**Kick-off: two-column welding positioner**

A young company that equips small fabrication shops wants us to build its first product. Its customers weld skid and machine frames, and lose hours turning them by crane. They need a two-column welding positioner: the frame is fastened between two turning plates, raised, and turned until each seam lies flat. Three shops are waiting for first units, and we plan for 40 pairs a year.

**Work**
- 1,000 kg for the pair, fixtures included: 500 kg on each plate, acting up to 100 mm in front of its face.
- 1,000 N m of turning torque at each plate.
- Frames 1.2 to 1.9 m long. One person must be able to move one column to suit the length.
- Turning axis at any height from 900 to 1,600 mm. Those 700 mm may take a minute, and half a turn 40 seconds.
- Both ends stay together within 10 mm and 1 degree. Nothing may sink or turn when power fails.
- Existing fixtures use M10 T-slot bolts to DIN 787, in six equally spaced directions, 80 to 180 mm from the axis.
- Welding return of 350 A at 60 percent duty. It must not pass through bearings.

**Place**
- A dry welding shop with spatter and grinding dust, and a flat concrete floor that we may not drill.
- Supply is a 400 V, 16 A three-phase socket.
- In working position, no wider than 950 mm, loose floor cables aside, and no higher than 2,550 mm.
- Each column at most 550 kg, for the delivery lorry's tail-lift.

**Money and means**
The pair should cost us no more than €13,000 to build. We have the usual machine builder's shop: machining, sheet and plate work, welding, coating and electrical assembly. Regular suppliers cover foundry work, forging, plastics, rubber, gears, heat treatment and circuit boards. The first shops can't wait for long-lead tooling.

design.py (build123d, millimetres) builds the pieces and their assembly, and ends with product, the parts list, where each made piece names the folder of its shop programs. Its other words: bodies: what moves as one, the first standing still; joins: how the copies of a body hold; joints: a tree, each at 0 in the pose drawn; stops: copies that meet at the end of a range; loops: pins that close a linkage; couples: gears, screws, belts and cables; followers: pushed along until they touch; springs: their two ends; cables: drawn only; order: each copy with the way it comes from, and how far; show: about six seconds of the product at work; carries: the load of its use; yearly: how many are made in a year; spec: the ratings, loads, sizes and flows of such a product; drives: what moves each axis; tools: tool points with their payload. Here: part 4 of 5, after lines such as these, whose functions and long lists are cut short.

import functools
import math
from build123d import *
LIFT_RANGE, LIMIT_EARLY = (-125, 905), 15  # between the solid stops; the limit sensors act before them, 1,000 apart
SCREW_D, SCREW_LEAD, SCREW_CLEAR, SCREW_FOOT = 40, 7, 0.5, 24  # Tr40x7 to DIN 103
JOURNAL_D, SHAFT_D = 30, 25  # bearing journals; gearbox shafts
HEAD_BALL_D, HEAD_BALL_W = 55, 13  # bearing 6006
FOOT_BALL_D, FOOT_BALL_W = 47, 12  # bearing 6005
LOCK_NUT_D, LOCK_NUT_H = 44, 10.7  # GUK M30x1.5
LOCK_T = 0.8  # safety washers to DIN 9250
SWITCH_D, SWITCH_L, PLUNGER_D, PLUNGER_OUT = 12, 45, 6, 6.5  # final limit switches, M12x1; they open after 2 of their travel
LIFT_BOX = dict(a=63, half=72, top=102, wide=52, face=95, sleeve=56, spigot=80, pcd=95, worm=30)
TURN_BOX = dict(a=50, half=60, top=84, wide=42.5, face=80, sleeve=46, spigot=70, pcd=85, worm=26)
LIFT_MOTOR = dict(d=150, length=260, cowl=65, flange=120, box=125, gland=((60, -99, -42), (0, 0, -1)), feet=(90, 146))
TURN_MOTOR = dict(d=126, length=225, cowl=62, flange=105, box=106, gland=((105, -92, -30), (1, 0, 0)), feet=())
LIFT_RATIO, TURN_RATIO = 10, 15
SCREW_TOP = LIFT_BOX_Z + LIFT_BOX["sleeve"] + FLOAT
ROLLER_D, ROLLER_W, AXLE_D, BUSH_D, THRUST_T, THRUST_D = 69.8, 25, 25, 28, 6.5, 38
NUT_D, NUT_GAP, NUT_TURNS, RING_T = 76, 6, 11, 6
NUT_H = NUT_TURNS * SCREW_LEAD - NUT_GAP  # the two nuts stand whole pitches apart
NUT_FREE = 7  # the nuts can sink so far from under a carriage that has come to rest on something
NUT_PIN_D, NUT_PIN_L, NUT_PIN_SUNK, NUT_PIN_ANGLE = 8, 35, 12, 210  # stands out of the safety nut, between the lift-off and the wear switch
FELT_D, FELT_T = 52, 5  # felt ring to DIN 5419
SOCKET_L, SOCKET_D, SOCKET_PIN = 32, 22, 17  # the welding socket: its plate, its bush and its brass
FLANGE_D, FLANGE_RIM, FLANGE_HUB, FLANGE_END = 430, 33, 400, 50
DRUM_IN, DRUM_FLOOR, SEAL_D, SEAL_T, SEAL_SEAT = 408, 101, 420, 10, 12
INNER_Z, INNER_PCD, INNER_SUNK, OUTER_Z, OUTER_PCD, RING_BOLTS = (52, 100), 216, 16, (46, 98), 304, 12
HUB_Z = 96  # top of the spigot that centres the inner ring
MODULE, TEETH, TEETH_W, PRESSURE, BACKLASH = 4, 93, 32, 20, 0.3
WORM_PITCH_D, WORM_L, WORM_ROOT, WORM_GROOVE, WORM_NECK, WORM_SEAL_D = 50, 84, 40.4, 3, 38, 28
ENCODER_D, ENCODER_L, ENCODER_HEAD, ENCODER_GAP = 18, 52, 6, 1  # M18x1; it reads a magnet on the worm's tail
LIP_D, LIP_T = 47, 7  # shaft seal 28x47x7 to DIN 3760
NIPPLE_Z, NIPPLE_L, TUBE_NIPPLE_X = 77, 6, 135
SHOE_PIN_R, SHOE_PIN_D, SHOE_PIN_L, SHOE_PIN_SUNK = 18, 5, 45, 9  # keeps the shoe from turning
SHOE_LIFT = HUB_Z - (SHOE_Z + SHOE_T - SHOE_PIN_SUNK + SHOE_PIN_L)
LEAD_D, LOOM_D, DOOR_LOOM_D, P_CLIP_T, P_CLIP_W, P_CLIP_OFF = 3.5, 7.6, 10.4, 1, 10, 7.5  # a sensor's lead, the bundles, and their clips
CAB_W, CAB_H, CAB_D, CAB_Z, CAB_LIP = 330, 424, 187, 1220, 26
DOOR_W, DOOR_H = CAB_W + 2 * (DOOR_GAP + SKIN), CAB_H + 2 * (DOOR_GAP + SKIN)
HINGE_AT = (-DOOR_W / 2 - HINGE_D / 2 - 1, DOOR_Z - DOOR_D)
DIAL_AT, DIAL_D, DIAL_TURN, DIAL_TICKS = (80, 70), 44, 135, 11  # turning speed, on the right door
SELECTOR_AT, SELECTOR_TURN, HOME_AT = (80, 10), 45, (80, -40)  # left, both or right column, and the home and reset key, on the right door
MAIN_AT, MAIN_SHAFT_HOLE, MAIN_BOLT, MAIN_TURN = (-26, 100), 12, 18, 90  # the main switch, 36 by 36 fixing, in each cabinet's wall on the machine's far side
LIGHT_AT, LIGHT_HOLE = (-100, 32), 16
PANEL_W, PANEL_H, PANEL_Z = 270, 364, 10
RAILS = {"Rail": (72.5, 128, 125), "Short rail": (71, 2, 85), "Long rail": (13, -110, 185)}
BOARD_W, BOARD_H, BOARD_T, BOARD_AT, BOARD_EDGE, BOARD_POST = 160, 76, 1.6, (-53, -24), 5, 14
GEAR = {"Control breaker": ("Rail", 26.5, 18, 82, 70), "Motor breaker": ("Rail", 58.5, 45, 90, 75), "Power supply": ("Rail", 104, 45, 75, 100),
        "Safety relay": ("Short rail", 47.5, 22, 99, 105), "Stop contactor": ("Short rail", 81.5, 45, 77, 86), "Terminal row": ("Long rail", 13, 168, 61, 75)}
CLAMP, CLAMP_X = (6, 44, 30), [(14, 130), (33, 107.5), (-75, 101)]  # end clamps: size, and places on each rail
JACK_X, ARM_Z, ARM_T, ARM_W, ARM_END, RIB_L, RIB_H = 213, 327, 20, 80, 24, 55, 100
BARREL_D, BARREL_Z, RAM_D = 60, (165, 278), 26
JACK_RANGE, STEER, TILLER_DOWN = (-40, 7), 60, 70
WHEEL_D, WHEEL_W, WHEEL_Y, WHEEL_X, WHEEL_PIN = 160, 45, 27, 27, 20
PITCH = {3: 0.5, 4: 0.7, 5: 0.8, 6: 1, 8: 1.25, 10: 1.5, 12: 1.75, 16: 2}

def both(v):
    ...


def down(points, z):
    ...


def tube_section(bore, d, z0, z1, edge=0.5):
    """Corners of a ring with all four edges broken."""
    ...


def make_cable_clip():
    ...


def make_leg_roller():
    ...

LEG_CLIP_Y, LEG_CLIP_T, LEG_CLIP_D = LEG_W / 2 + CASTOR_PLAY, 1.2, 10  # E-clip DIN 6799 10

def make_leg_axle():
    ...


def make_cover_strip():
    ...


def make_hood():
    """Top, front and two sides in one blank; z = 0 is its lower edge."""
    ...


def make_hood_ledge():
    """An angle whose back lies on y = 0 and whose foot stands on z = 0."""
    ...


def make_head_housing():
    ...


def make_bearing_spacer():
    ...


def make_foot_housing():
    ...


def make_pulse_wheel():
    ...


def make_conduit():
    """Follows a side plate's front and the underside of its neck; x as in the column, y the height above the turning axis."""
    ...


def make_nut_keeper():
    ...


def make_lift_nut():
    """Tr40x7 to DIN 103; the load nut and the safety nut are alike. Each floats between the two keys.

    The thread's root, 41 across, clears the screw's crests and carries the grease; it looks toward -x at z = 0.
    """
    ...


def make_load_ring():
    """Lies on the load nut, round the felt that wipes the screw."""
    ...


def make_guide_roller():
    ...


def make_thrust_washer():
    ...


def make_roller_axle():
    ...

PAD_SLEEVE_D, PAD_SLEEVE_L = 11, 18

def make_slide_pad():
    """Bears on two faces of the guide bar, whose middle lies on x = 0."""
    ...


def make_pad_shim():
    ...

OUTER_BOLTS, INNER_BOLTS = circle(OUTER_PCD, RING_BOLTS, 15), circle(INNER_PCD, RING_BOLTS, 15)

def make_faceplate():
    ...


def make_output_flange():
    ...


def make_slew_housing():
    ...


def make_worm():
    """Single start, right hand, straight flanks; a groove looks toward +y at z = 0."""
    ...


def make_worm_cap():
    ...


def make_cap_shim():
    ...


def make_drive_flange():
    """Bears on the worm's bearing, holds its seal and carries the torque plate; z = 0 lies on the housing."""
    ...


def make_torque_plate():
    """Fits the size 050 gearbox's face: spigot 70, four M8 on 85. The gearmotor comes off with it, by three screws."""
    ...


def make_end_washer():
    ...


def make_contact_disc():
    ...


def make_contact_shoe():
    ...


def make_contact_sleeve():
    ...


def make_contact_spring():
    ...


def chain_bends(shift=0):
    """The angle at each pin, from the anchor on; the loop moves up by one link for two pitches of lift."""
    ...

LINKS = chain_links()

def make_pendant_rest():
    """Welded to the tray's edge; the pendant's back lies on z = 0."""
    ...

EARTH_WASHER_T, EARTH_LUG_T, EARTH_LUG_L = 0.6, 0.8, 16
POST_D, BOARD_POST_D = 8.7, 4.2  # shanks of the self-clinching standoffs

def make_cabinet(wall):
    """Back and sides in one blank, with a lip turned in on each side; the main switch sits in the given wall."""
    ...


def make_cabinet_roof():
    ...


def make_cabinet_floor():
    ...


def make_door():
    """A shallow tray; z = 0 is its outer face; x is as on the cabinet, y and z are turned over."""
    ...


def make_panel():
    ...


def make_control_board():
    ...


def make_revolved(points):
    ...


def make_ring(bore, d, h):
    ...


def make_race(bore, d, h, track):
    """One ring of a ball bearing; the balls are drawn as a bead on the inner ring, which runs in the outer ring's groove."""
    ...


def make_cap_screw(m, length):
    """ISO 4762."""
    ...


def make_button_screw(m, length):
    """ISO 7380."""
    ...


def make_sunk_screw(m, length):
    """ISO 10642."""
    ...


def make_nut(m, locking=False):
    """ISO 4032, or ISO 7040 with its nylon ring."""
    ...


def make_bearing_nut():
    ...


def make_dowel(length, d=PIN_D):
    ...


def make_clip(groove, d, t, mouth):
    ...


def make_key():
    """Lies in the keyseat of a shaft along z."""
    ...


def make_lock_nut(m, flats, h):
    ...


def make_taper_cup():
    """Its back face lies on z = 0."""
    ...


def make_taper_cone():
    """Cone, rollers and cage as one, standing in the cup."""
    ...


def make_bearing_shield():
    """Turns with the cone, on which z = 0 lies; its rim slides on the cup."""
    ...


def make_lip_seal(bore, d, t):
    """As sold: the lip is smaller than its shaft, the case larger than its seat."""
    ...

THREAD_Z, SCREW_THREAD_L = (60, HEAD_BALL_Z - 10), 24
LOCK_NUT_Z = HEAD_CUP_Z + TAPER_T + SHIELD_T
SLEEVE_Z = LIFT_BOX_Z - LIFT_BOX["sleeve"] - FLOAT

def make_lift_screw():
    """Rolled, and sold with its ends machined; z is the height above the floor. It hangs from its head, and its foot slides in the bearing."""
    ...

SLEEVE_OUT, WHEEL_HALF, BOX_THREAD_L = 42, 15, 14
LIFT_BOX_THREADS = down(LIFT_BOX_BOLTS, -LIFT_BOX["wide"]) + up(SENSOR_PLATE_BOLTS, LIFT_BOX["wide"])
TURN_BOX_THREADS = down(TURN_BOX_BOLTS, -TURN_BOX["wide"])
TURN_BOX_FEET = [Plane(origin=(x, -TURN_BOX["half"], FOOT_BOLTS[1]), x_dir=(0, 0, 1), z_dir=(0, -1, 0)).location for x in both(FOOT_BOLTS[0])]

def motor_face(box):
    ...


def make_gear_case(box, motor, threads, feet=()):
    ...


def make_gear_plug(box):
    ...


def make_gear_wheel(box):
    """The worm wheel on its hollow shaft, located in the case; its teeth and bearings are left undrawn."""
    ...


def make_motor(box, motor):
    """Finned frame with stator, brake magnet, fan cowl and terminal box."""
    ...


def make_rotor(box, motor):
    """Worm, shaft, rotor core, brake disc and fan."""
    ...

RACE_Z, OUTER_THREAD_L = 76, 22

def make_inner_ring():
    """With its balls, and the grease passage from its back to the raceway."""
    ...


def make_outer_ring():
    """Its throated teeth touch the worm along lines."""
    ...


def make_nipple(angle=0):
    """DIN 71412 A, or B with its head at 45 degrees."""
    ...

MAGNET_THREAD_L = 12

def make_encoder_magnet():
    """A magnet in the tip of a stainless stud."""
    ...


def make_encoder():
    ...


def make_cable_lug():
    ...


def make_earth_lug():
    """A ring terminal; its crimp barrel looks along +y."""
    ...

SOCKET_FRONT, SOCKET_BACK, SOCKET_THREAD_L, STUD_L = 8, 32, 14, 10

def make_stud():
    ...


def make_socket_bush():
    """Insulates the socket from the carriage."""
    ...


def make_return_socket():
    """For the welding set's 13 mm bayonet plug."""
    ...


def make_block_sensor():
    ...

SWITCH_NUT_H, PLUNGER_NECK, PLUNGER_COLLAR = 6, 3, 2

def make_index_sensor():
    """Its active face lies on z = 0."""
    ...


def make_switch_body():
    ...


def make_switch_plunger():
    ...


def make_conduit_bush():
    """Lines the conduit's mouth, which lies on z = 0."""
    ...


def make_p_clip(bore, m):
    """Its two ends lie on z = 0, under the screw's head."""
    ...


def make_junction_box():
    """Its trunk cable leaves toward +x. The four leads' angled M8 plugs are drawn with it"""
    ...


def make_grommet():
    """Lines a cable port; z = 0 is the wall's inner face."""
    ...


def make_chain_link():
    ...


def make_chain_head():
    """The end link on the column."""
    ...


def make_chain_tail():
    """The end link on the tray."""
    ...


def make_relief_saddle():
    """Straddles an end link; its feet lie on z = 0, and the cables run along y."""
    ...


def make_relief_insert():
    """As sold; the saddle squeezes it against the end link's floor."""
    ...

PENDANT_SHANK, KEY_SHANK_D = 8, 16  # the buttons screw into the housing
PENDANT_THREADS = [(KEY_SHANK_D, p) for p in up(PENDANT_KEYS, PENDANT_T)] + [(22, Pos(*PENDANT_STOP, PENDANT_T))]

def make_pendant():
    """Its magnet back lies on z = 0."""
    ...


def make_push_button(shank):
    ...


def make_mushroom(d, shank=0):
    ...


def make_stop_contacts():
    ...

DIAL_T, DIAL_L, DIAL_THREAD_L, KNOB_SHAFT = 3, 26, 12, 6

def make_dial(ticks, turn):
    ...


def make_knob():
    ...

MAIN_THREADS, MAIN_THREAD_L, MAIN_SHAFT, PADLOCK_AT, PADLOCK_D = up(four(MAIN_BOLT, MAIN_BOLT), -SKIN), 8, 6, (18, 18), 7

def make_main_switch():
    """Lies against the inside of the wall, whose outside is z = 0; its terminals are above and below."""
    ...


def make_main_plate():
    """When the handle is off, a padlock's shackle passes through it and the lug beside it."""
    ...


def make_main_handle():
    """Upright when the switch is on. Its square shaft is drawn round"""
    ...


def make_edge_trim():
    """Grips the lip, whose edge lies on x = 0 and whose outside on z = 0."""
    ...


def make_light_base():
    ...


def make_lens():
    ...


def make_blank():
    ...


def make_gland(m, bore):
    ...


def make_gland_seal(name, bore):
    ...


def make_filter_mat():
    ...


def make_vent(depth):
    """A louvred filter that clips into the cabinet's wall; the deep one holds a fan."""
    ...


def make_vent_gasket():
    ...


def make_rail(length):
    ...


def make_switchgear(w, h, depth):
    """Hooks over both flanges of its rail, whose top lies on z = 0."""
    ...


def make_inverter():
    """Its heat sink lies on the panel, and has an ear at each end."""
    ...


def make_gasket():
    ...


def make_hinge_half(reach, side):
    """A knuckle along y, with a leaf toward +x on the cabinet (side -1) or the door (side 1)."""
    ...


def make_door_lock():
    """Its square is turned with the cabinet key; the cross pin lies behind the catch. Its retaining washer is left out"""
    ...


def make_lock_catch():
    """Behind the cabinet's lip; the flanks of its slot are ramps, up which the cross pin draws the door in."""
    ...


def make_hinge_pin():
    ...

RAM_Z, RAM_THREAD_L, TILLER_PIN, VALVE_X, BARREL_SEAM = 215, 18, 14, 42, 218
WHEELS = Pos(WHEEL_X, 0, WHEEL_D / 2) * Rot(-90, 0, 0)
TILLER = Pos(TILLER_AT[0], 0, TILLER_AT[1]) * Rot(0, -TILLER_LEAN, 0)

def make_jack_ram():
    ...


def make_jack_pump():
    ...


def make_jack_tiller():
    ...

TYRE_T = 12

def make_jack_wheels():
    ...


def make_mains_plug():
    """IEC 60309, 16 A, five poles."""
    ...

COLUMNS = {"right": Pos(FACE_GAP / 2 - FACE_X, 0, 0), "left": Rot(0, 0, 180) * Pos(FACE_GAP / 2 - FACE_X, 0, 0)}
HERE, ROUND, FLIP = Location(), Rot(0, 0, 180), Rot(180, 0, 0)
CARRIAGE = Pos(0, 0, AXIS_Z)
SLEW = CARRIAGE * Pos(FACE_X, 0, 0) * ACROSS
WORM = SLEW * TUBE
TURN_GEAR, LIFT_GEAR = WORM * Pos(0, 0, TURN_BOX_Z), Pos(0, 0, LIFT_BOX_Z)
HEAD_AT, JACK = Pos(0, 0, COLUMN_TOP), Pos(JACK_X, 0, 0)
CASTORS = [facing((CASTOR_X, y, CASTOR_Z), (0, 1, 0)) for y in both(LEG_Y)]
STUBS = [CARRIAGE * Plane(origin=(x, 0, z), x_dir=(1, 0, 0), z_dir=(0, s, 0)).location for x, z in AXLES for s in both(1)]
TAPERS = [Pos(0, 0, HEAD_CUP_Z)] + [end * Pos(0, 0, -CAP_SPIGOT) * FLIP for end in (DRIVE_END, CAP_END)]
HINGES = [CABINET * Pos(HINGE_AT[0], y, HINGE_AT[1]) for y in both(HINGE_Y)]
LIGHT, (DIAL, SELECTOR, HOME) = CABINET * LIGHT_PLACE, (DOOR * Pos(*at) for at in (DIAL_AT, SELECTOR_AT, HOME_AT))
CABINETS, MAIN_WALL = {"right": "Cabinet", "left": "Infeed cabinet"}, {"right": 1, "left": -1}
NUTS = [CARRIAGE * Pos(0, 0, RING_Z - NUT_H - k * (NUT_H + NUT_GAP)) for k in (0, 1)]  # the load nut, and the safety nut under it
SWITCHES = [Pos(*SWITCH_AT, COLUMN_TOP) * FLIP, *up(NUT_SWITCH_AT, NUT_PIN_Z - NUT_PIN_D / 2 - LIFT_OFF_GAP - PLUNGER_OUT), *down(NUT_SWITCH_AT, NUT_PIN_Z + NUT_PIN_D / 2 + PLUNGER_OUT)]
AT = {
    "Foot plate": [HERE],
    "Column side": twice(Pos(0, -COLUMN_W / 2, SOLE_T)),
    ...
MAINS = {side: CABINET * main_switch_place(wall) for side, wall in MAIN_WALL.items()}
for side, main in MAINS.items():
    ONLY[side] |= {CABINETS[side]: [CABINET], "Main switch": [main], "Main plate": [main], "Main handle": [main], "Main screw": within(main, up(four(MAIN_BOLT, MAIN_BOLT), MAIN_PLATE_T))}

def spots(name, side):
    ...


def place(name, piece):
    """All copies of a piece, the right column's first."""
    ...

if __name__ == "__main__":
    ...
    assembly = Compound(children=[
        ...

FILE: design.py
        *place("Torque plate", make_torque_plate()),  # Torque plate
        *place("Cable clip", make_cable_clip()),  # Cable clip
        *place("Pad shim", make_pad_shim()),  # Pad shim
        *place("Cap shim", make_cap_shim()),  # Cap shim
        *place("Pulse wheel", make_pulse_wheel()),  # Pulse wheel
        *place("Nut keeper", make_nut_keeper()),  # Nut keeper
        *place("End washer", make_end_washer()),  # End washer
        *place("Panel", make_panel()),  # Panel
        *place("Hood", make_hood()),  # Hood
        *place("Cabinet", make_cabinet(MAIN_WALL["right"])),  # Cabinet
        *place("Cabinet roof", make_cabinet_roof()),  # Cabinet roof
        *place("Cabinet floor", make_cabinet_floor()),  # Cabinet floor
        *place("Door", make_door()),  # Door
        *place("Cover strip", make_cover_strip()),  # Cover strip
        *place("Leg roller", make_leg_roller()),  # Leg roller
        *place("Slide pad", make_slide_pad()),  # Slide pad
        *place("Load ring", make_load_ring()),  # Load ring
        *place("Leg axle", make_leg_axle()),  # Leg axle
        *place("Foot housing", make_foot_housing()),  # Foot housing
        *place("Head housing", make_head_housing()),  # Head housing
        *place("Bearing spacer", make_bearing_spacer()),  # Bearing spacer
        *place("Worm cap", make_worm_cap()),  # Worm cap
        *place("Drive flange", make_drive_flange()),  # Drive flange
        *place("Roller axle", make_roller_axle()),  # Roller axle
        *place("Worm", make_worm()),  # Worm
        *place("Guide roller", make_guide_roller()),  # Guide roller
        *place("Lift nut", make_lift_nut()),  # Lift nut
        *place("Thrust washer", make_thrust_washer()),  # Thrust washer
        *place("Contact disc", make_contact_disc()),  # Contact disc
        *place("Contact shoe", make_contact_shoe()),  # Contact shoe
        *place("Contact sleeve", make_contact_sleeve()),  # Contact sleeve
        *place("Contact spring", make_contact_spring()),  # Contact spring
        *place("Slew housing", make_slew_housing()),  # Slew housing
        *place("Output flange", make_output_flange()),  # Output flange
        *place("Faceplate", make_faceplate()),  # Faceplate
        *place("Control board", make_control_board()),  # Control board
        *place("Hood ledge", make_hood_ledge()),  # Hood ledge
        *place("Pendant rest", make_pendant_rest()),  # Pendant rest
        *place("Infeed cabinet", make_cabinet(MAIN_WALL["left"])),  # Infeed cabinet
        *place("Conduit", make_conduit()),  # Conduit
        *place("Lift screw", make_lift_screw()),  # Lift screw
        *place("Lift gear case", make_gear_case(LIFT_BOX, LIFT_MOTOR, LIFT_BOX_THREADS)),  # Lift gear case
        *place("Lift gear plug", make_gear_plug(LIFT_BOX)),  # Lift gear plug
        *place("Lift gear wheel", make_gear_wheel(LIFT_BOX)),  # Lift gear wheel
        *place("Lift motor", make_motor(LIFT_BOX, LIFT_MOTOR)),  # Lift motor
        *place("Lift rotor", make_rotor(LIFT_BOX, LIFT_MOTOR)),  # Lift rotor
        *place("Turn gear case", make_gear_case(TURN_BOX, TURN_MOTOR, TURN_BOX_THREADS, TURN_BOX_FEET)),  # Turn gear case
        *place("Turn gear plug", make_gear_plug(TURN_BOX)),  # Turn gear plug
        *place("Turn gear wheel", make_gear_wheel(TURN_BOX)),  # Turn gear wheel
        *place("Turn motor", make_motor(TURN_BOX, TURN_MOTOR)),  # Turn motor
        *place("Turn rotor", make_rotor(TURN_BOX, TURN_MOTOR)),  # Turn rotor
        *place("Inner ring", make_inner_ring()),  # Inner ring
        *place("Outer ring", make_outer_ring()),  # Outer ring
        *place("Taper cup", make_taper_cup()),  # Taper cup
        *place("Taper cone", make_taper_cone()),  # Taper cone
        *place("Head bearing outer", make_race(JOURNAL_D + 13, HEAD_BALL_D, HEAD_BALL_W, JOURNAL_D + 12.5)),  # Head bearing outer
        *place("Head bearing inner", make_race(JOURNAL_D, JOURNAL_D + 8, HEAD_BALL_W, JOURNAL_D + 12.5)),  # Head bearing inner
        *place("Foot bearing outer", make_race(SHAFT_D + 11.5, FOOT_BALL_D, FOOT_BALL_W, SHAFT_D + 11)),  # Foot bearing outer
        *place("Foot bearing inner", make_race(SHAFT_D, SHAFT_D + 7, FOOT_BALL_W, SHAFT_D + 11)),  # Foot bearing inner
        *place("Bearing nut", make_bearing_nut()),  # Bearing nut
        *place("Bearing shield", make_bearing_shield()),  # Bearing shield
        *place("Screw wiper", make_ring(SCREW_D, FELT_D, FELT_T)),  # Screw wiper
        *place("Shaft key", make_key()),  # Shaft key
        *place("Roller bush", make_ring(AXLE_D, BUSH_D + 0.05, ROLLER_W)),  # Roller bush
        *place("Leg clip", make_clip(LEG_CLIP_D, 20, LEG_CLIP_T, 8.4)),  # Leg clip
        *place("Drum seal", make_lip_seal(FLANGE_HUB, SEAL_D, SEAL_T)),  # Drum seal
        *place("Worm seal", make_lip_seal(WORM_SEAL_D, LIP_D, LIP_T)),  # Worm seal
        *place("Grease nipple", make_nipple()),  # Grease nipple
        *place("Nut nipple", make_nipple(45)),  # Nut nipple
        *place("Top dowel", make_dowel(24)),  # Top dowel
        *place("Mount dowel", make_dowel(24)),  # Mount dowel
        *place("Face dowel", make_dowel(20)),  # Face dowel
        *place("Cable lug", make_cable_lug()),  # Cable lug
        *place("Return socket", make_return_socket()),  # Return socket
        *place("Socket bush", make_socket_bush()),  # Socket bush
        *place("Socket nut", make_lock_nut(SOCKET_D, 27, 7)),  # Socket nut
        *place("Shoe pin", make_dowel(SHOE_PIN_L, SHOE_PIN_D)),  # Shoe pin
        *place("Nut pin", make_dowel(NUT_PIN_L, NUT_PIN_D)),  # Nut pin
        *place("Lock washer", make_ring(8.4, 13, LOCK_T)),  # Lock washer
        *place("Pulse washer", make_ring(13, 18, 1)),  # Pulse washer
        *place("Tray nut", make_nut(8, True)),  # Tray nut
        *place("Chain nut", make_nut(5, True)),  # Chain nut
        *place("Earth nut", make_nut(5)),  # Earth nut
        *place("Earth stud", make_stud()),  # Earth stud
        *place("Clip stud", make_stud()),  # Clip stud
        *place("Clip nut", make_nut(5, True)),  # Clip nut
        *place("Lock catch", make_lock_catch()),  # Lock catch
        *place("Limit sensor", make_block_sensor()),  # Limit sensor
        *place("Pulse sensor", make_block_sensor()),  # Pulse sensor
        *place("Index sensor", make_index_sensor()),  # Index sensor
        *place("Final switch", make_switch_body()),  # Final switch
        *place("Switch plunger", make_switch_plunger()),  # Switch plunger
        *place("Switch nut", make_lock_nut(SWITCH_D, 18, SWITCH_NUT_H)),  # Switch nut
        *place("Encoder", make_encoder()),  # Encoder
        *place("Encoder magnet", make_encoder_magnet()),  # Encoder magnet
        *place("Grommet", make_grommet()),  # Grommet
        *place("Chain head", make_chain_head()),  # Chain head
        *place("Chain link", make_chain_link()),  # Chain link
        *place("Chain tail", make_chain_tail()),  # Chain tail
        *place("Relief saddle", make_relief_saddle()),  # Relief saddle
        *place("Relief insert", make_relief_insert()),  # Relief insert
        *place("Junction box", make_junction_box()),  # Junction box
        *place("Conduit bush", make_conduit_bush()),  # Conduit bush
        *place("Lead clip", make_p_clip(LEAD_D, 4)),  # Lead clip
        *place("Loom clip", make_p_clip(LOOM_D, 4)),  # Loom clip
        *place("Door clip", make_p_clip(DOOR_LOOM_D, 5)),  # Door clip
        *place("Edge trim", make_edge_trim()),  # Edge trim
        *place("Strip washer", make_ring(6.4, 12, 1.6)),  # Strip washer
        *place("Housing screw", make_cap_screw(8, 20)),  # Housing screw
        *place("Top screw", make_cap_screw(10, 30)),  # Top screw
        *place("Bracket screw", make_cap_screw(8, 16)),  # Bracket screw
        *place("Pulse screw", make_cap_screw(12, 30)),  # Pulse screw
        *place("Keeper screw", make_cap_screw(8, 20)),  # Keeper screw
        *place("Axle screw", make_cap_screw(8, 16)),  # Axle screw
        *place("Key screw", make_cap_screw(8, 30)),  # Key screw
        *place("Pad screw", make_cap_screw(8, 30)),  # Pad screw
        *place("Mount screw", make_cap_screw(12, 30)),  # Mount screw
        *place("Inner screw", make_cap_screw(12, 50)),  # Inner screw
        *place("Outer screw", make_cap_screw(12, 30)),  # Outer screw
        *place("Face screw", make_cap_screw(12, 30)),  # Face screw
        *place("Cap screw", make_cap_screw(8, 25)),  # Cap screw
        *place("Flange screw", make_cap_screw(8, 20)),  # Flange screw
        *place("Gearbox screw", make_cap_screw(8, 20)),  # Gearbox screw
        *place("Plate screw", make_cap_screw(8, 20)),  # Plate screw
        *place("Foot screw", make_sunk_screw(6, 16)),  # Foot screw
        *place("Tray screw", make_cap_screw(8, 25)),  # Tray screw
        *place("End screw", make_cap_screw(8, 20)),  # End screw
        *place("Disc screw", make_cap_screw(8, 12)),  # Disc screw
        *place("Lug screw", make_cap_screw(8, 16)),  # Lug screw
        *place("Sensor screw", make_cap_screw(4, 16)),  # Sensor screw
        *place("Holder screw", make_cap_screw(6, 30)),  # Holder screw
        *place("Cabinet screw", make_cap_screw(6, 8)),  # Cabinet screw
        *place("Panel screw", make_cap_screw(6, 10)),  # Panel screw
        *place("Board screw", make_cap_screw(3, 8)),  # Board screw
        *place("Fork screw", make_cap_screw(6, 35)),  # Fork screw
        *place("Ram screw", make_cap_screw(10, 35)),  # Ram screw
        *place("Hook screw", make_button_screw(6, 10)),  # Hook screw
        *place("Strip screw", make_button_screw(6, 10)),  # Strip screw
        *place("Hood screw", make_button_screw(6, 12)),  # Hood screw
        *place("Chain screw", make_button_screw(5, 16)),  # Chain screw
        *place("Rail screw", make_button_screw(4, 6)),  # Rail screw
        *place("Inverter screw", make_button_screw(4, 8)),  # Inverter screw
        *place("Clip screw", make_button_screw(4, 6)),  # Clip screw
        *place("Main screw", make_button_screw(4, 12)),  # Main screw
        *place("Junction screw", make_cap_screw(4, 16)),  # Junction screw
        *place("Earth washer", make_ring(5.3, 10, EARTH_WASHER_T)),  # Earth washer
        *place("Earth lug", make_earth_lug()),  # Earth lug
        *place("Panel post", make_ring(6, POST_D, PANEL_Z)),  # Panel post
        *place("Board post", make_ring(3, BOARD_POST_D, BOARD_POST)),  # Board post
        *place("Door lock", make_door_lock()),  # Door lock
        *place("Long rail", make_rail(RAILS["Long rail"][2])),  # Long rail
        *place("Rail", make_rail(RAILS["Rail"][2])),  # Rail
        *place("Short rail", make_rail(RAILS["Short rail"][2])),  # Short rail
        *place("End clamp", make_switchgear(*CLAMP)),  # End clamp
        *place("Main switch", make_main_switch()),  # Main switch
        *place("Main plate", make_main_plate()),  # Main plate
        *place("Main handle", make_main_handle()),  # Main handle
        *place("Motor breaker", make_switchgear(*GEAR["Motor breaker"][2:])),  # Motor breaker
        *place("Control breaker", make_switchgear(*GEAR["Control breaker"][2:])),  # Control breaker
        *place("Power supply", make_switchgear(*GEAR["Power supply"][2:])),  # Power supply
        *place("Safety relay", make_switchgear(*GEAR["Safety relay"][2:])),  # Safety relay
        *place("Stop contactor", make_switchgear(*GEAR["Stop contactor"][2:])),  # Stop contactor
        *place("Lift inverter", make_inverter()),  # Lift inverter
        *place("Inverter", make_inverter()),  # Inverter
        *place("Terminal row", make_switchgear(*GEAR["Terminal row"][2:])),  # Terminal row
        *place("Filter fan", make_vent(42)),  # Filter fan
        *place("Outlet filter", make_vent(14)),  # Outlet filter
        *place("Small gland", make_gland(25, 19)),  # Small gland
        *place("Small gland nut", make_lock_nut(25, 29, 5)),  # Small gland nut
        *place("Large gland", make_gland(32, 21)),  # Large gland
        *place("Large gland nut", make_lock_nut(32, 36, 5)),  # Large gland nut
        *place("Chain seal", make_gland_seal("Chain seal", 19)),  # Chain seal
        *place("Lift seal", make_gland_seal("Lift seal", 19)),  # Lift seal
        *place("Thick seal", make_gland_seal("Thick seal", 21)),  # Thick seal
        *place("Thin seal", make_gland_seal("Thin seal", 21)),  # Thin seal
        *place("Filter fan mat", make_filter_mat()),  # Filter fan mat
        *place("Outlet filter mat", make_filter_mat()),  # Outlet filter mat
        *place("Filter fan gasket", make_vent_gasket()),  # Filter fan gasket
        *place("Outlet filter gasket", make_vent_gasket()),  # Outlet filter gasket
        *place("Pad sleeve", make_ring(8.4, PAD_SLEEVE_D, PAD_SLEEVE_L)),  # Pad sleeve
        *place("Door gasket", make_gasket()),  # Door gasket
        *place("Cabinet hinge", make_hinge_half(-HINGE_AT[0] - CAB_W / 2, -1)),  # Cabinet hinge
        *place("Door hinge", make_hinge_half(-HINGE_AT[0] - DOOR_W / 2, 1)),  # Door hinge
        *place("Hinge pin", make_hinge_pin()),  # Hinge pin
        *place("Stop button", make_mushroom(36, 14)),  # Stop button
        *place("Stop contacts", make_stop_contacts()),  # Stop contacts
        *place("Light base", make_light_base()),  # Light base
        *place("Light nut", make_lock_nut(LIGHT_HOLE, 20, 5)),  # Light nut
        *place("Green lens", make_lens()),  # Green lens
        *place("Amber lens", make_lens()),  # Amber lens
        *place("Red lens", make_lens()),  # Red lens
        *place("Blanking plug", make_blank()),  # Blanking plug
        *place("Door plug", make_blank()),  # Door plug
        *place("Speed dial", make_dial(DIAL_TICKS, DIAL_TURN)),  # Speed dial
        *place("Speed knob", make_knob()),  # Speed knob
        *place("Selector", make_dial(3, SELECTOR_TURN)),  # Selector
        *place("Selector knob", make_knob()),  # Selector knob

        *place("Home key", make_push_button(DIAL_L)),  # Home key
        *place("Dial nut", make_lock_nut(LIGHT_HOLE, 20, 5)),  # Dial nut
        *place("Pendant", make_pendant()),  # Pendant
        *place("Pendant key", make_push_button(PENDANT_SHANK)),  # Pendant key
        *place("Pendant stop", make_mushroom(32, PENDANT_SHANK)),  # Pendant stop
        *place("Jack ram", make_jack_ram()),  # Jack ram
        *place("Jack pump", make_jack_pump()),  # Jack pump
        *place("Jack tiller", make_jack_tiller()),  # Jack tiller
        *place("Jack wheels", make_jack_wheels()),  # Jack wheels
        *place("Jack tyre", make_revolved(tube_section(WHEEL_D - 2 * TYRE_T, WHEEL_D, 0, WHEEL_W, 2))),  # Jack tyre
        *place("Mains plug", make_mains_plug()),  # Mains plug
    ])


# ================================================================ the product
S235, S355, DC01, C45, CRMO = "mild steel S235", "structural steel S355", "steel DC01", "steel C45", "alloy steel 42CrMo4"
POM, BRONZE, STAINLESS = "acetal (POM)", "phosphor bronze", "stainless steel 304"
BLACK, OXIDE, ZINC = "#151515 paint", "#5a2f27 paint", "zinc steel"
LIFT_UNIT = "worm gearbox 063 10:1 with motor 400 V 0.75 kW 1400 rpm IP55 and spring brake 24 V 25 W"
TURN_UNIT = "worm gearbox 050 15:1 with motor 400 V 0.55 kW 1400 rpm IP55 and spring brake 24 V 20 W"
SLEWING_RING = "sealed ball slewing bearing 184x388x54, 93 hardened throated worm teeth module 4, with index hole"
SOCKET_UNIT = "insulated welding panel socket 35-50, 400 A"
JACK_UNIT = "pallet truck steering pump with tiller and wheels, 2 t"
TOWER_LIGHT, PENDANT_UNIT = "tower light 24 V, three LED tiers", "pendant with four buttons, stop button and 150 N pot magnet, 24 V"
FINAL_SWITCH = "plunger limit switch M12x1, positive-opening contact 24 V 2 A"
SPEED_POT = "panel potentiometer 10k with dial and knob, 16 mm, IP65"
SELECTOR_UNIT, MAIN_HANDLE = "selector switch 24 V, three detent positions, 16 mm, IP65", "padlockable main switch handle with detents, red on yellow, IP65"
RELIEF_UNIT = "strain-relief clamp for drag chain 20x32, with slit rubber insert"
DRAG_CHAIN = "drag chain 20x32, pitch 33, R48, with end links"
MOTOR_RPM = 1400


def made(folder, material, finish, **more):
    return {"folder": folder, "material": material, "finish": finish, **more}


def bought(name, finish, grams, **more):
    return {"bought": name, "finish": finish, "grams": grams, **more}


def xyz(v):
    return [round(c, 4) for c in v]


def thread(d, mouth, length, pitch=None, male=False):
    return {"male": male, "d": d, "pitch": pitch or PITCH[d], "from": xyz(mouth.position), "to": xyz((mouth * Pos(0, 0, -length)).position)}


PIECES = {
    "Foot plate": made("foot_plate", S235, BLACK),
    "Column side": made("column_side", S235, BLACK),
    "Column back": made("column_back", S235, BLACK),
    "Stop block": made("stop_block", S235, BLACK),
    "Head lug": made("head_lug", S235, BLACK),
    "Cross channel": made("cross_channel", "structural steel S355MC", BLACK),
    "Sole": made("sole", S235, BLACK),
    "Leg": made("leg", S235, BLACK),
    "Gusset": made("gusset", S235, BLACK),
    "Chain anchor": made("chain_anchor", S235, BLACK),
    "Cable hook": made("cable_hook", S235, BLACK),
    "Strip holder": made("strip_holder", S235, BLACK),
    "Top plate": made("top_plate", S235, BLACK),
    "Gearbox bridge": made("gearbox_bridge", S235, BLACK),
    "Sensor plate": made("sensor_plate", S235, BLACK),
    "Carriage side": made("carriage_side", S235, BLACK),
    "Carriage tie": made("carriage_tie", S235, BLACK),
    "Mount plate": made("mount_plate", S235, BLACK),
    "Load plate": made("load_plate", S235, BLACK),
    "Nut key": made("nut_key", S235, "blackened steel"),
    "Chain tray": made("chain_tray", S235, BLACK),
    "Jack arm": made("jack_arm", S235, BLACK),
    "Jack rib": made("jack_rib", S235, BLACK),
    "Jack fork": made("jack_fork", S235, BLACK),
    "Fork cap": made("fork_cap", S235, BLACK),
    "Guide bar": made("guide_bar", S355, "steel"),
    "Socket plate": made("socket_plate", S235, BLACK),
    "Torque plate": made("torque_plate", S235, BLACK),
    "Cable clip": made("cable_clip", DC01, BLACK),
    "Pad shim": made("pad_shim", STAINLESS, "steel"),
    "Cap shim": made("cap_shim", STAINLESS, "steel"),
    "Pulse wheel": made("pulse_wheel", S235, ZINC),
    "Nut keeper": made("nut_keeper", S235, ZINC),
    "End washer": made("end_washer", S235, ZINC),
    "Panel": made("panel", S235, ZINC),
    "Hood": made("hood", DC01, "#2a2826 paint"),
    "Cabinet": made("cabinet", DC01, BLACK),
    "Cabinet roof": made("cabinet_roof", DC01, BLACK),
    "Cabinet floor": made("cabinet_floor", DC01, BLACK),
    "Door": made("door", DC01, BLACK),
    "Cover strip": made("cover_strip", "rubber CR", "black rubber"),
    "Leg roller": made("leg_roller", POM, "black plastic"),
    "Slide pad": made("slide_pad", POM, "white plastic"),
    "Load ring": made("load_ring", POM, "white plastic"),
    "Leg axle": made("leg_axle", C45, "blackened steel"),
    "Foot housing": made("foot_housing", C45, "blackened steel"),
    "Head housing": made("head_housing", C45, "blackened steel"),
    "Bearing spacer": made("bearing_spacer", C45, "blackened steel"),
    "Worm cap": made("worm_cap", C45, BLACK),
    "Drive flange": made("drive_flange", S355, BLACK),
    "Roller axle": made("roller_axle", CRMO, "steel"),
    "Worm": made("worm", CRMO, "steel"),
    "Guide roller": made("guide_roller", "case-hardening steel 16MnCr5", "steel"),
    "Lift nut": made("lift_nut", BRONZE, "bronze", threads=[thread(SCREW_D, HERE * Pos(0, 0, NUT_H), NUT_H, SCREW_LEAD)]),
    "Thrust washer": made("thrust_washer", BRONZE, "bronze"),
    "Contact disc": made("contact_disc", BRONZE, "bronze"),
    "Contact shoe": made("contact_shoe", "copper", "copper"),
    "Contact sleeve": made("contact_sleeve", "phenolic laminate", "#6b4526 plastic"),
    "Contact spring": made("contact_spring", "spring steel", "blackened steel"),
    "Slew housing": made("slew_housing", "cast iron", "#1f1f1c paint"),
    "Output flange": made("output_flange", S355, OXIDE),
    "Faceplate": made("faceplate", S355, OXIDE),
    "Control board": made("control_board", "FR4", "green plastic"),
    "Hood ledge": made("hood_ledge", DC01, "#2a2826 paint"),
    "Pendant rest": made("pendant_rest", S235, BLACK),
    "Infeed cabinet": made("infeed_cabinet", DC01, BLACK),
    "Conduit": made("conduit", S235, BLACK),
    "Lift screw": bought("rolled lead screw Tr40x7 C45, ends machined", "steel", 17000, threads=[thread(SCREW_D, Pos(0, 0, THREAD_Z[1]), THREAD_Z[1] - THREAD_Z[0], SCREW_LEAD, True), thread(JOURNAL_D, Pos(0, 0, SLEEVE_Z), SLEEVE_Z - LOCK_NUT_Z + 2, 1.5, True), thread(12, Pos(0, 0, SCREW_TOP), SCREW_THREAD_L)]),
    "Lift gear case": bought(LIFT_UNIT, "aluminium", 4200, threads=[thread(8, p, BOX_THREAD_L) for p in LIFT_BOX_THREADS]),
    "Lift gear plug": bought(LIFT_UNIT, "black plastic", 30),
    "Lift gear wheel": bought(LIFT_UNIT, "blackened steel", 2000),
    "Lift motor": bought(LIFT_UNIT, "#2b2b2d paint", 9500),
    "Lift rotor": bought(LIFT_UNIT, "steel", 4000),
    "Turn gear case": bought(TURN_UNIT, "aluminium", 2400, threads=[thread(8, p, BOX_THREAD_L) for p in TURN_BOX_THREADS]),
    "Turn gear plug": bought(TURN_UNIT, "black plastic", 20),
    "Turn gear wheel": bought(TURN_UNIT, "blackened steel", 1100),
    "Turn motor": bought(TURN_UNIT, "#2b2b2d paint", 6600),
    "Turn rotor": bought(TURN_UNIT, "steel", 2700),
    "Inner ring": bought(SLEWING_RING, "steel", 8300),
    "Outer ring": bought(SLEWING_RING, "steel", 18500, threads=[thread(12, p, OUTER_THREAD_L) for p in down(OUTER_BOLTS, OUTER_Z[0])]),
    "Taper cup": bought("tapered roller bearing 30206", "steel", 80),
    "Taper cone": bought("tapered roller bearing 30206", "steel", 150),
    "Head bearing outer": bought("ball bearing 6006-2RS", "steel", 80),
    "Head bearing inner": bought("ball bearing 6006-2RS", "steel", 40),
    "Foot bearing outer": bought("ball bearing 6005-2RS", "steel", 45),
    "Foot bearing inner": bought("ball bearing 6005-2RS", "steel", 35),
    "Bearing nut": bought("self-locking slotted bearing nut GUK M30x1.5", "steel", 60, threads=[thread(JOURNAL_D, Pos(0, 0, LOCK_NUT_H), LOCK_NUT_H, 1.5)]),
    "Bearing shield": bought("sheet steel seal ring for tapered roller bearing 30206", ZINC, 6),
    "Screw wiper": bought("felt ring DIN 5419 40x52x5", "#cfc8b4 plastic", 2, material="felt"),
    "Shaft key": bought("parallel key DIN 6885 A 8x7x50", "steel", 21),
    "Roller bush": bought("PTFE-lined bronze bush 25x28x25", "bronze", 25),
    "Leg clip": {"bought": "DIN6799 10", "finish": "blackened steel"},
    "Drum seal": bought("lip seal 400x420x10 NBR", "black rubber", 110, material="rubber NBR"),
    "Worm seal": bought("shaft seal DIN 3760 28x47x7 NBR", "black rubber", 12, material="rubber NBR"),
    "Grease nipple": bought("grease nipple DIN 71412 A M6", ZINC, 3, threads=[thread(6, HERE, NIPPLE_L, male=True)]),
    "Nut nipple": bought("grease nipple DIN 71412 B M6, 45 degrees", ZINC, 6, threads=[thread(6, HERE, NIPPLE_L, male=True)]),
    "Top dowel": {"bought": "ISO2338 10x24"},
    "Mount dowel": {"bought": "ISO2338 10x24"},
    "Face dowel": {"bought": "ISO2338 10x20"},
    "Cable lug": bought("cable lug 50 mm2 M8", "copper", 25),
    "Return socket": bought(SOCKET_UNIT, "brass", 45),
    "Socket bush": bought(SOCKET_UNIT, "black plastic", 8, material="PA6", threads=[thread(SOCKET_D, HERE, SOCKET_THREAD_L, 1.5, True)]),
    "Socket nut": bought("plastic lock nut M22x1.5", "black plastic", 3, material="PA6", threads=[thread(SOCKET_D, Pos(0, 0, 7), 7, 1.5)]),
    "Shoe pin": {"bought": "ISO2338 5x45"},
    "Nut pin": {"bought": "ISO2338 8x35"},
    "Lock washer": bought("ribbed safety lock washer DIN 9250 S8", "blackened steel", 0.5),
    "Pulse washer": bought("ribbed safety lock washer DIN 9250 S12", "blackened steel", 1),
    "Tray nut": {"bought": "ISO7040 M8", "finish": ZINC},
    "Chain nut": {"bought": "ISO7040 M5", "finish": ZINC},
    "Earth nut": {"bought": "ISO4032 M5", "finish": ZINC},
    **{name: bought("weld stud ISO 13918 M5x10", "steel", 2, material=S235, threads=[thread(5, Pos(0, 0, STUD_L), STUD_L, male=True)]) for name in ("Earth stud", "Clip stud")},
    "Clip nut": {"bought": "ISO7040 M5", "finish": ZINC},
    "Lock catch": bought("weld-on cam receptacle for quarter-turn fastener 8", BLACK, 8, material=S235),
    "Limit sensor": bought("inductive block sensor 24 V PNP, normally closed, 5 mm", "#d8b520 plastic", 35),
    "Pulse sensor": bought("inductive block sensor 24 V PNP, 5 mm, end face", "#d8b520 plastic", 35),
    "Index sensor": bought("inductive sensor M12x1 24 V PNP, flush, 2 mm", "chrome", 25, threads=[thread(SWITCH_D, HERE, SWITCH_L, 1, True)]),
    "Final switch": bought(FINAL_SWITCH, "chrome", 26, threads=[thread(SWITCH_D, HERE, SWITCH_L, 1, True)]),
    "Switch plunger": bought(FINAL_SWITCH, "steel", 3),
    "Switch nut": {"bought": "ISO4035 M12x1", "finish": ZINC},
    "Encoder": bought("magnetic encoder M18x1 24 V, A and B, 64 pulses a turn, IP67", "blackened steel", 60, threads=[thread(ENCODER_D, HERE, ENCODER_L, 1, True)]),
    "Encoder magnet": bought("magnet stud M8 for on-axis sensing, stainless", "steel", 35, threads=[thread(8, HERE, MAGNET_THREAD_L, male=True)]),
    "Grommet": bought("oval grommet 76x34", "black rubber", 12, material="rubber EPDM"),
    "Chain head": bought(DRAG_CHAIN, "#1d1c1a plastic", 14, material="PA6"),
    "Chain link": bought(DRAG_CHAIN, "#1d1c1a plastic", 14, material="PA6"),
    "Chain tail": bought(DRAG_CHAIN, "#1d1c1a plastic", 14, material="PA6"),
    "Relief saddle": bought(RELIEF_UNIT, "blackened steel", 35),
    "Relief insert": bought(RELIEF_UNIT, "black rubber", 9, material="rubber NBR"),
    "Junction box": bought("sensor junction box 24 V, four M8 sockets, IP67", "#303030 plastic", 70),
    "Conduit bush": bought("end bush for 9 mm bore", "black plastic", 0.3, material="PA6"),
    "Lead clip": bought("P-clip 3.5, for M4", "black plastic", 0.4, material="PA6"),
    "Loom clip": bought("P-clip 7.6, for M4", "black plastic", 0.6, material="PA6"),
    "Door clip": bought("P-clip 10.4, for M5", "black plastic", 0.8, material="PA6"),
    "Edge trim": bought("clip-on edge trim with a spring-steel clip in it, for 2 mm sheet", "black plastic", 10, material="PVC"),
    "Strip washer": {"bought": "ISO7089 M6", "finish": ZINC},
    "Housing screw": {"bought": "ISO4762 M8x20", "finish": ZINC},
    "Top screw": {"bought": "ISO4762 M10x30", "finish": ZINC},
    "Bracket screw": {"bought": "ISO4762 M8x16", "finish": ZINC},
    "Pulse screw": {"bought": "ISO4762 M12x30", "finish": ZINC},
    "Keeper screw": {"bought": "ISO4762 M8x20", "finish": ZINC},
    "Axle screw": {"bought": "ISO4762 M8x16", "finish": ZINC},
    "Key screw": {"bought": "ISO4762 M8x30", "finish": ZINC},
    "Pad screw": {"bought": "ISO4762 M8x30", "finish": ZINC},
    "Mount screw": {"bought": "ISO4762 M12x30", "finish": ZINC},
    "Inner screw": {"bought": "ISO4762 M12x50", "finish": ZINC},
    "Outer screw": {"bought": "ISO4762 M12x30", "finish": ZINC},
    "Face screw": {"bought": "ISO4762 M12x30", "finish": ZINC},
    "Cap screw": {"bought": "ISO4762 M8x25", "finish": ZINC},
    "Flange screw": {"bought": "ISO4762 M8x20", "finish": ZINC},
    "Gearbox screw": {"bought": "ISO4762 M8x20", "finish": ZINC},
    "Plate screw": {"bought": "ISO4762 M8x20", "finish": ZINC},
    "Foot screw": {"bought": "ISO10642 M6x16", "finish": ZINC},
    "Tray screw": {"bought": "ISO4762 M8x25", "finish": ZINC},
    "End screw": {"bought": "ISO4762 M8x20", "finish": ZINC},
    "Disc screw": {"bought": "ISO4762 M8x12", "finish": ZINC},
    "Lug screw": {"bought": "ISO4762 M8x16", "finish": ZINC},
    "Sensor screw": {"bought": "ISO4762 M4x16", "finish": ZINC},
    "Holder screw": {"bought": "ISO4762 M6x30", "finish": ZINC},
    "Cabinet screw": {"bought": "ISO4762 M6x8", "finish": ZINC},
    "Panel screw": {"bought": "ISO4762 M6x10", "finish": ZINC},
    "Board screw": {"bought": "ISO4762 M3x8", "finish": ZINC},
    "Fork screw": {"bought": "ISO4762 M6x35", "finish": ZINC},
    "Ram screw": {"bought": "ISO4762 M10x35", "finish": ZINC},
    "Hook screw": {"bought": "ISO7380 M6x10", "finish": ZINC},
    "Strip screw": {"bought": "ISO7380 M6x10", "finish": ZINC},
    "Hood screw": {"bought": "ISO7380 M6x12", "finish": ZINC},
    "Chain screw": {"bought": "ISO7380 M5x16", "finish": ZINC},
    "Rail screw": {"bought": "ISO7380 M4x6", "finish": ZINC},
    "Inverter screw": {"bought": "ISO7380 M4x8", "finish": ZINC},
    "Clip screw": {"bought": "ISO7380 M4x6", "finish": ZINC},
    "Main screw": {"bought": "ISO7380 M4x12", "finish": ZINC},
    "Junction screw": {"bought": "ISO4762 M4x16", "finish": ZINC},
    "Earth washer": bought("serrated lock washer DIN 6798 A 5.3", ZINC, 0.3),
    "Earth lug": bought("ring terminal DIN 46234 5-2.5", "copper", 1),
    "Panel post": {"bought": "STANDOFF M6x10"},
    "Board post": {"bought": "STANDOFF M3x14"},
    "Door lock": bought("quarter-turn fastener 8 with cross pin", "blackened steel", 18),
    **{name: bought(f"top-hat rail EN 60715 35x7.5, {length} long", ZINC, round(length / 3)) for name, (*_, length) in RAILS.items()},
    "End clamp": bought("end clamp 6 mm, rail clip", "#8d8f8c plastic", 6),
    "Main switch": bought("switch-disconnector 4-pole 400 V 25 A, front mounting, with terminal covers", "#d9d9d4 plastic", 160, threads=[thread(4, p, MAIN_THREAD_L) for p in MAIN_THREADS]),
    "Main plate": bought(MAIN_HANDLE, "#f0dc3c plastic", 25),
    "Main handle": bought(MAIN_HANDLE, "#c8301e plastic", 20),
    "Motor breaker": bought("motor protection breaker 400 V 6.3-10 A, rail clip", "#d9d9d4 plastic", 300),
    "Control breaker": bought("circuit breaker 1-pole and neutral C4, rail clip", "#d9d9d4 plastic", 120),
    "Power supply": bought("DIN rail power supply 230 V to 24 V 4.2 A 100 W, rail clip", "#7d8790 plastic", 380),
    "Safety relay": bought("safety relay 24 V, two channels, rail clip", "#d8b520 plastic", 190),
    "Stop contactor": bought("contactor 3-pole 9 A, coil 24 V, rail clip", "#c4c6c4 plastic", 480),
    "Lift inverter": bought("frequency inverter 400 V 1.1 kW 3 A with brake relay, ready output and speed input", "#33353a plastic", 1050),
    "Inverter": bought("frequency inverter 400 V 0.75 kW 2.3 A with brake relay, ready output and speed input", "#33353a plastic", 1000),
    "Terminal row": bought("double-deck terminal block, 64 poles 2.5 mm2 400 V 24 A, with earth poles, rail clip", "#8d8f8c plastic", 350),
    "Filter fan": bought("clip-in filter fan 24 V 3 W, 92 cut-out", "#161616 plastic", 210),
    "Outlet filter": bought("clip-in outlet filter, 92 cut-out", "#161616 plastic", 70),
    "Small gland": bought("cable gland M25x1.5 with O-ring", "chrome", 55, threads=[thread(25, HERE, 10, 1.5, True)]),
    "Small gland nut": bought("gland lock nut M25x1.5", "chrome", 9, threads=[thread(25, Pos(0, 0, 5), 5, 1.5)]),
    "Large gland": bought("cable gland M32x1.5 with O-ring", "chrome", 90, threads=[thread(32, HERE, 10, 1.5, True)]),
    "Large gland nut": bought("gland lock nut M32x1.5", "chrome", 15, threads=[thread(32, Pos(0, 0, 5), 5, 1.5)]),
    "Chain seal": bought("cable gland M25x1.5 with O-ring", "black rubber", 3, material="rubber NBR"),
    "Lift seal": bought("cable gland M25x1.5 with O-ring", "black rubber", 3, material="rubber NBR"),
    "Thick seal": bought("cable gland M32x1.5 with O-ring", "black rubber", 3, material="rubber NBR"),
    "Thin seal": bought("cable gland M32x1.5 with O-ring", "black rubber", 3, material="rubber NBR"),
    "Filter fan mat": bought("clip-in filter fan 24 V 3 W, 92 cut-out", "#303030 plastic", 3, material="foam"),
    "Outlet filter mat": bought("clip-in outlet filter, 92 cut-out", "#303030 plastic", 3, material="foam"),
    "Filter fan gasket": bought("clip-in filter fan 24 V 3 W, 92 cut-out", "black rubber", 1, material="foam"),
    "Outlet filter gasket": bought("clip-in outlet filter, 92 cut-out", "black rubber", 1, material="foam"),
    "Pad sleeve": bought("compression limiter 8.4x11x18", ZINC, 6),
    "Door gasket": bought("self-adhesive foam seal 7x6", "black rubber", 10, material="foam"),
    "Cabinet hinge": bought("weld-on hinge 60, frame leaf", BLACK, 25, material=S235),
    "Door hinge": bought("weld-on hinge 60, door leaf", BLACK, 20, material=S235),
    "Hinge pin": bought("knurled hinge pin 6x60", "blackened steel", 15),
    "Stop button": bought("emergency stop button, 22 mm", "#c8301e plastic", 35, threads=[thread(22, HERE, 14, 1, True)]),
    "Stop contacts": bought("contact block 2 NC 24 V 3 A", "#303030 plastic", 35, threads=[thread(22, Pos(0, 0, 14), 14, 1)]),
    "Light base": bought(TOWER_LIGHT, "#3a3430 plastic", 180, threads=[thread(LIGHT_HOLE, HERE, 12, 1.5, True)]),
    "Light nut": bought("lock nut M16x1.5", "chrome", 6, threads=[thread(LIGHT_HOLE, Pos(0, 0, 5), 5, 1.5)]),
    "Green lens": bought(TOWER_LIGHT, "#1f8a3c plastic", 40),
    "Amber lens": bought(TOWER_LIGHT, "#f2a81d plastic", 40),
    "Red lens": bought(TOWER_LIGHT, "#e8324a plastic", 40),
    "Blanking plug": bought("blind grommet 16", "black rubber", 2, material="rubber EPDM"),
    "Door plug": bought("blind grommet 16", "black rubber", 2, material="rubber EPDM"),
    "Speed dial": bought(SPEED_POT, "#303030 plastic", 25, threads=[thread(LIGHT_HOLE, HERE, DIAL_THREAD_L, 1.5, True)]),
    "Speed knob": bought(SPEED_POT, "black plastic", 10),
    "Selector": bought(SELECTOR_UNIT, "#303030 plastic", 25, threads=[thread(LIGHT_HOLE, HERE, DIAL_THREAD_L, 1.5, True)]),
    "Selector knob": bought(SELECTOR_UNIT, "black plastic", 10),
    "Home key": bought("push button 24 V, 16 mm, IP65", "#1f3f9c plastic", 15, threads=[thread(KEY_SHANK_D, HERE, DIAL_THREAD_L, 1.5, True)]),
    "Dial nut": bought("lock nut M16x1.5", "chrome", 6, threads=[thread(LIGHT_HOLE, Pos(0, 0, 5), 5, 1.5)]),
    "Pendant": bought(PENDANT_UNIT, "#f0dc3c plastic", 380, threads=[thread(d, p, PENDANT_SHANK, 1) for d, p in PENDANT_THREADS]),
    "Pendant key": bought(PENDANT_UNIT, "#303030 plastic", 10, threads=[thread(KEY_SHANK_D, HERE, PENDANT_SHANK, 1, True)]),
    "Pendant stop": bought(PENDANT_UNIT, "#c8301e plastic", 25, threads=[thread(22, HERE, PENDANT_SHANK, 1, True)]),
    "Jack ram": bought(JACK_UNIT, "chrome", 450, threads=[thread(10, Pos(0, 0, ARM_Z), RAM_THREAD_L)]),
    "Jack pump": bought(JACK_UNIT, "#b9b5ad paint", 6500),
    "Jack tiller": bought(JACK_UNIT, "#22211d paint", 2800),
    "Jack wheels": bought(JACK_UNIT, "#1c1e1a paint", 4200),
    "Jack tyre": bought(JACK_UNIT, "#5c2a22 plastic", 300),
    "Mains plug": bought("mains plug IEC 60309 400 V 16 A 3P+N+PE", "#7c2a26 plastic", 170),
}
UP, DOWN, FRONT, REAR, NEAR, FAR = (0, 0, 1), (0, 0, -1), (-1, 0, 0), (1, 0, 0), (0, -1, 0), (0, 1, 0)


class Column:
    """Names the copies of one column, and turns its points and ways into the product's frame."""

    def __init__(self, side):
        self.side, self.frame = side, COLUMNS[side]

    def copies(self, *names):
        """Each name gives all its copies; (name, k, ...) gives those with these numbers, from 0."""
        out = []
        for entry in names:
            name, *which = (entry,) if isinstance(entry, str) else entry
            first = 1 + len(spots(name, "right")) * (self.side == "left")
            out += [f"{name}-{first + k}" for k in which or range(len(spots(name, self.side)))]
        return out

    def one(self, name, k=0):
        return self.copies((name, k))[0]

    def name(self, word):
        return f"{self.side} {word}"

    def point(self, p):
        return xyz((self.frame * (p if isinstance(p, Location) else Pos(*p))).position)

    def way(self, v):
        return xyz((self.frame * Pos(*v)).position - self.frame.position)

    def joint(self, word, kind, on, moves, at, axis, **more):
        return {"name": self.name(word), "type": kind, "on": on if on == "frame" else self.name(on), "moves": self.name(moves), "at": self.point(at), "axis": self.way(axis), **more}

    def put(self, way, travel, *names, **more):
        step = {"put": ["@" + self.name(names[0][1:])] if names[0][0] == "@" else self.copies(*names)}
        return {**step, "from": self.way(way), "travel": travel, **more} if way else step

    def group(self, word, first, *steps):
        return {"group": self.name(word), "steps": [self.put(None, 0, *first), *(step for step in steps if step.get("put", True))]}


EARTH_SET, DOOR_CLIP_SET = ("Earth stud", "Earth washer", "Earth lug", "Earth nut"), ("Clip stud", "Door clip", "Clip nut")
PLUNGERS = {"top plunger": ("Carriage side", 0), "nut plunger": "Nut pin", "wear plunger": "Nut pin"}  # and what presses each


def bodies(c):
    out = {
        "carriage": ["Carriage side", "Carriage tie", "Mount plate", "Load plate", "Nut key", "Key screw", "Nut keeper", "Keeper screw", ("Final switch", 1, 2), ("Switch nut", 1, 2, 3), "Roller axle", "Thrust washer",
                     ("End washer", 1, 2, 3, 4), "Axle screw", "Slide pad", "Pad shim", "Pad sleeve", "Pad screw", "Slew housing", "Mount screw", "Mount dowel", "Grease nipple", "Inner ring", "Inner screw", "Drum seal", "Worm cap",
                     "Drive flange", "Cap screw", "Flange screw", "Worm seal", ("Taper cup", 1, 2), "Turn gear case", "Turn gear plug", "Turn motor", "Gearbox screw", "Contact spring",
                     "Contact sleeve", "Chain tray", "Tray screw", "Tray nut", ("Chain screw", 2, 3, 6, 7), ("Chain nut", 2, 3, 6, 7), "Chain tail", "Pendant rest", "Pendant", "Pendant key", "Pendant stop", "Encoder",
                     "Index sensor", "Conduit", "Conduit bush", "Junction box", "Junction screw", "Loom clip", "Lead clip", "Clip screw", ("Relief saddle", 1), ("Relief insert", 1),
                     "Socket plate", "Socket bush", "Return socket", "Socket nut", "Cap shim", "Torque plate", "Plate screw", ("Lock washer", *range(1, 7)), *((name, 3) for name in EARTH_SET)],
        "load nut": [("Lift nut", 0), ("Nut nipple", 0), "Load ring", "Screw wiper"],
        "safety nut": [("Lift nut", 1), ("Nut nipple", 1), "Nut pin"],
        **{word: [("Switch plunger", k)] for k, word in enumerate(PLUNGERS)},
        "shoe": ["Contact shoe", "Shoe pin", "Cable lug", ("Lock washer", 7), "Lug screw"],
        "plate": ["Outer ring", "Output flange", "Outer screw", "Face dowel", "Faceplate", "Face screw", "Contact disc", "Disc screw"],
        "worm shaft": ["Worm", ("Taper cone", 1, 2), ("Shaft key", 1), "Turn gear wheel", ("End washer", 0), ("Lock washer", 0), "End screw", "Encoder magnet"],
        "turn rotor": ["Turn rotor"],
        "screw shaft": ["Lift screw", "Foot bearing inner", "Head bearing inner", "Bearing spacer", ("Taper cone", 0), "Bearing shield", "Bearing nut", ("Shaft key", 0), "Lift gear wheel", "Pulse wheel", "Pulse washer", "Pulse screw"],
        "lift rotor": ["Lift rotor"],
        **{f"guide roller {k + 1}": [("Guide roller", k), ("Roller bush", k)] for k in range(len(STUBS))},
        **{f"leg roller {k + 1}": [("Leg roller", k)] for k in range(len(CASTORS))},
        "door": ["Door", "Door gasket", "Door hinge", "Stop button", "Stop contacts", "Speed dial", "Selector", "Home key", "Dial nut", "Door plug",
                 *((name, 2) for name in EARTH_SET), *((name, 1, 2) for name in DOOR_CLIP_SET)],
        "lock": ["Door lock"],
        "main handle": ["Main handle"],
        **{f"link {k + 1}": [("Chain link", k)] for k in range(len(LINKS) - 1)},
    }
    if c.side == "left":
        out |= {"jack": ["Jack pump"], "tiller": ["Jack tiller"], "jack wheels": ["Jack wheels", "Jack tyre"]}
    else:
        out |= {"knob": ["Speed knob"], "selector knob": ["Selector knob"]}
    return {c.name(word): c.copies(*names) for word, names in out.items()}


DOOR_OPEN, LINK_BEND = 214, 40
LINK_BACK = 1  # degrees of play past straight at each pin


def joints(c):
    out = [
        c.joint("lift", "slide", "frame", "carriage", CARRIAGE, UP, range=list(LIFT_RANGE)),
        c.joint("rotation", "hinge", "carriage", "plate", SLEW, REAR if c.side == "right" else FRONT),
        # The carriage only rests on the load nut. If it is set down on something, both nuts sink from under it, and the pin presses the lift-off switch.
        c.joint("lift-off", "slide", "carriage", "load nut", NUTS[0], UP, range=[-NUT_GAP, 0], holds_by=c.copies(("Lift nut", 0), "Lift screw")),
        # The safety nut rides on the screw's thread without load; as the load nut wears, the carriage sinks toward it, and at 2 the pin opens the wear switch.
        c.joint("wear", "slide", "carriage", "safety nut", NUTS[1], UP, range=[-NUT_FREE, NUT_GAP], holds_by=c.copies(("Lift nut", 1), "Lift screw")),
        c.joint("top plunger", "slide", "frame", "top plunger", SWITCHES[0], UP, range=[0, PLUNGER_OUT]),
        c.joint("nut plunger", "slide", "carriage", "nut plunger", SWITCHES[1], DOWN, range=[0, PLUNGER_OUT]),
        c.joint("wear plunger", "slide", "carriage", "wear plunger", SWITCHES[2], UP, range=[0, PLUNGER_OUT]),
        c.joint("shoe", "slide", "carriage", "shoe", SLEW * Pos(0, 0, HUB_Z), REAR, range=[0, SHOE_LIFT]),
        c.joint("screw", "hinge", "frame", "screw shaft", TAPERS[0], UP),
        c.joint("lift motor", "hinge", "frame", "lift rotor", LIFT_GEAR * motor_face(LIFT_BOX), REAR),
        c.joint("worm", "hinge", "carriage", "worm shaft", WORM, NEAR),
        c.joint("turn motor", "hinge", "carriage", "turn rotor", TURN_GEAR * motor_face(TURN_BOX), REAR),
        *(c.joint(f"guide roller {k + 1}", "hinge", "carriage", f"guide roller {k + 1}", p * Pos(0, 0, ROLLER_W / 2), FAR) for k, p in enumerate(AT["Guide roller"])),
        *(c.joint(f"leg roller {k + 1}", "hinge", "frame", f"leg roller {k + 1}", p, FAR) for k, p in enumerate(CASTORS)),
        c.joint("main switch", "hinge", "frame", "main handle", MAINS[c.side], Plane(MAINS[c.side]).z_dir, range=[0, MAIN_TURN], holds_by=c.copies("Main plate", "Main handle")),
        c.joint("lock", "hinge", "door", "lock", AT["Door lock"][0], REAR, holds_by=c.copies("Door lock", "Lock catch")),
        c.joint("door", "hinge", "frame", "door", HINGES[0], DOWN, range=[0, DOOR_OPEN], after={c.name("lock"): 90}, holds_by="hand"),
        *(c.joint(f"pin {k + 1}", "hinge", f"link {k}" if k else "frame", f"link {k + 1}", link, FRONT, range=[-LINK_BACK - angle, LINK_BEND - angle], limp=True)
          for k, (link, angle) in enumerate(zip(LINKS[:-1], chain_bends()))),
    ]
    if c.side == "left":
        out += [
            c.joint("jack", "turn-slide", "frame", "jack", JACK * Pos(0, 0, BARREL_Z[1]), UP, range={"slide": list(JACK_RANGE), "turn": list(both(STEER))}, holds_by=c.copies("Jack ram", "Jack pump")),
            c.joint("tiller", "hinge", "jack", "tiller", JACK * TILLER, FAR, range=[0, TILLER_DOWN], holds_by=c.copies("Jack pump", "Jack tiller")),
            c.joint("jack wheels", "hinge", "jack", "jack wheels", JACK * WHEELS, FAR),
        ]
    else:
        out += [c.joint("speed", "hinge", "door", "knob", DIAL, FRONT, range=list(both(DIAL_TURN)), holds_by=c.copies("Speed dial", "Speed knob")),
                c.joint("selector", "hinge", "door", "selector knob", SELECTOR, FRONT, range=list(both(SELECTOR_TURN)), holds_by=c.copies("Selector", "Selector knob"))]
    return out


def couples(c):
    return [
        *({"follows": c.name("screw"), "drive": c.name("lift"), "ratio": -360 / SCREW_LEAD, "between": [c.one("Lift screw"), nut]} for nut in c.copies("Lift nut")),
        *({"follows": c.name(f"guide roller {k + 1}"), "drive": c.name("lift"), "friction": True, "between": [roller, c.one("Guide bar", k % 2)]} for k, roller in enumerate(c.copies("Guide roller"))),
        {"follows": c.name("lift motor"), "drive": c.name("screw"), "ratio": LIFT_RATIO, "between": c.copies("Lift rotor", "Lift gear wheel"), "unit": True},
        {"follows": c.name("worm"), "drive": c.name("rotation"), "ratio": TEETH if c.side == "right" else -TEETH, "between": c.copies("Worm", "Outer ring")},
        {"follows": c.name("turn motor"), "drive": c.name("worm"), "ratio": TURN_RATIO, "between": c.copies("Turn rotor", "Turn gear wheel"), "unit": True},
    ]
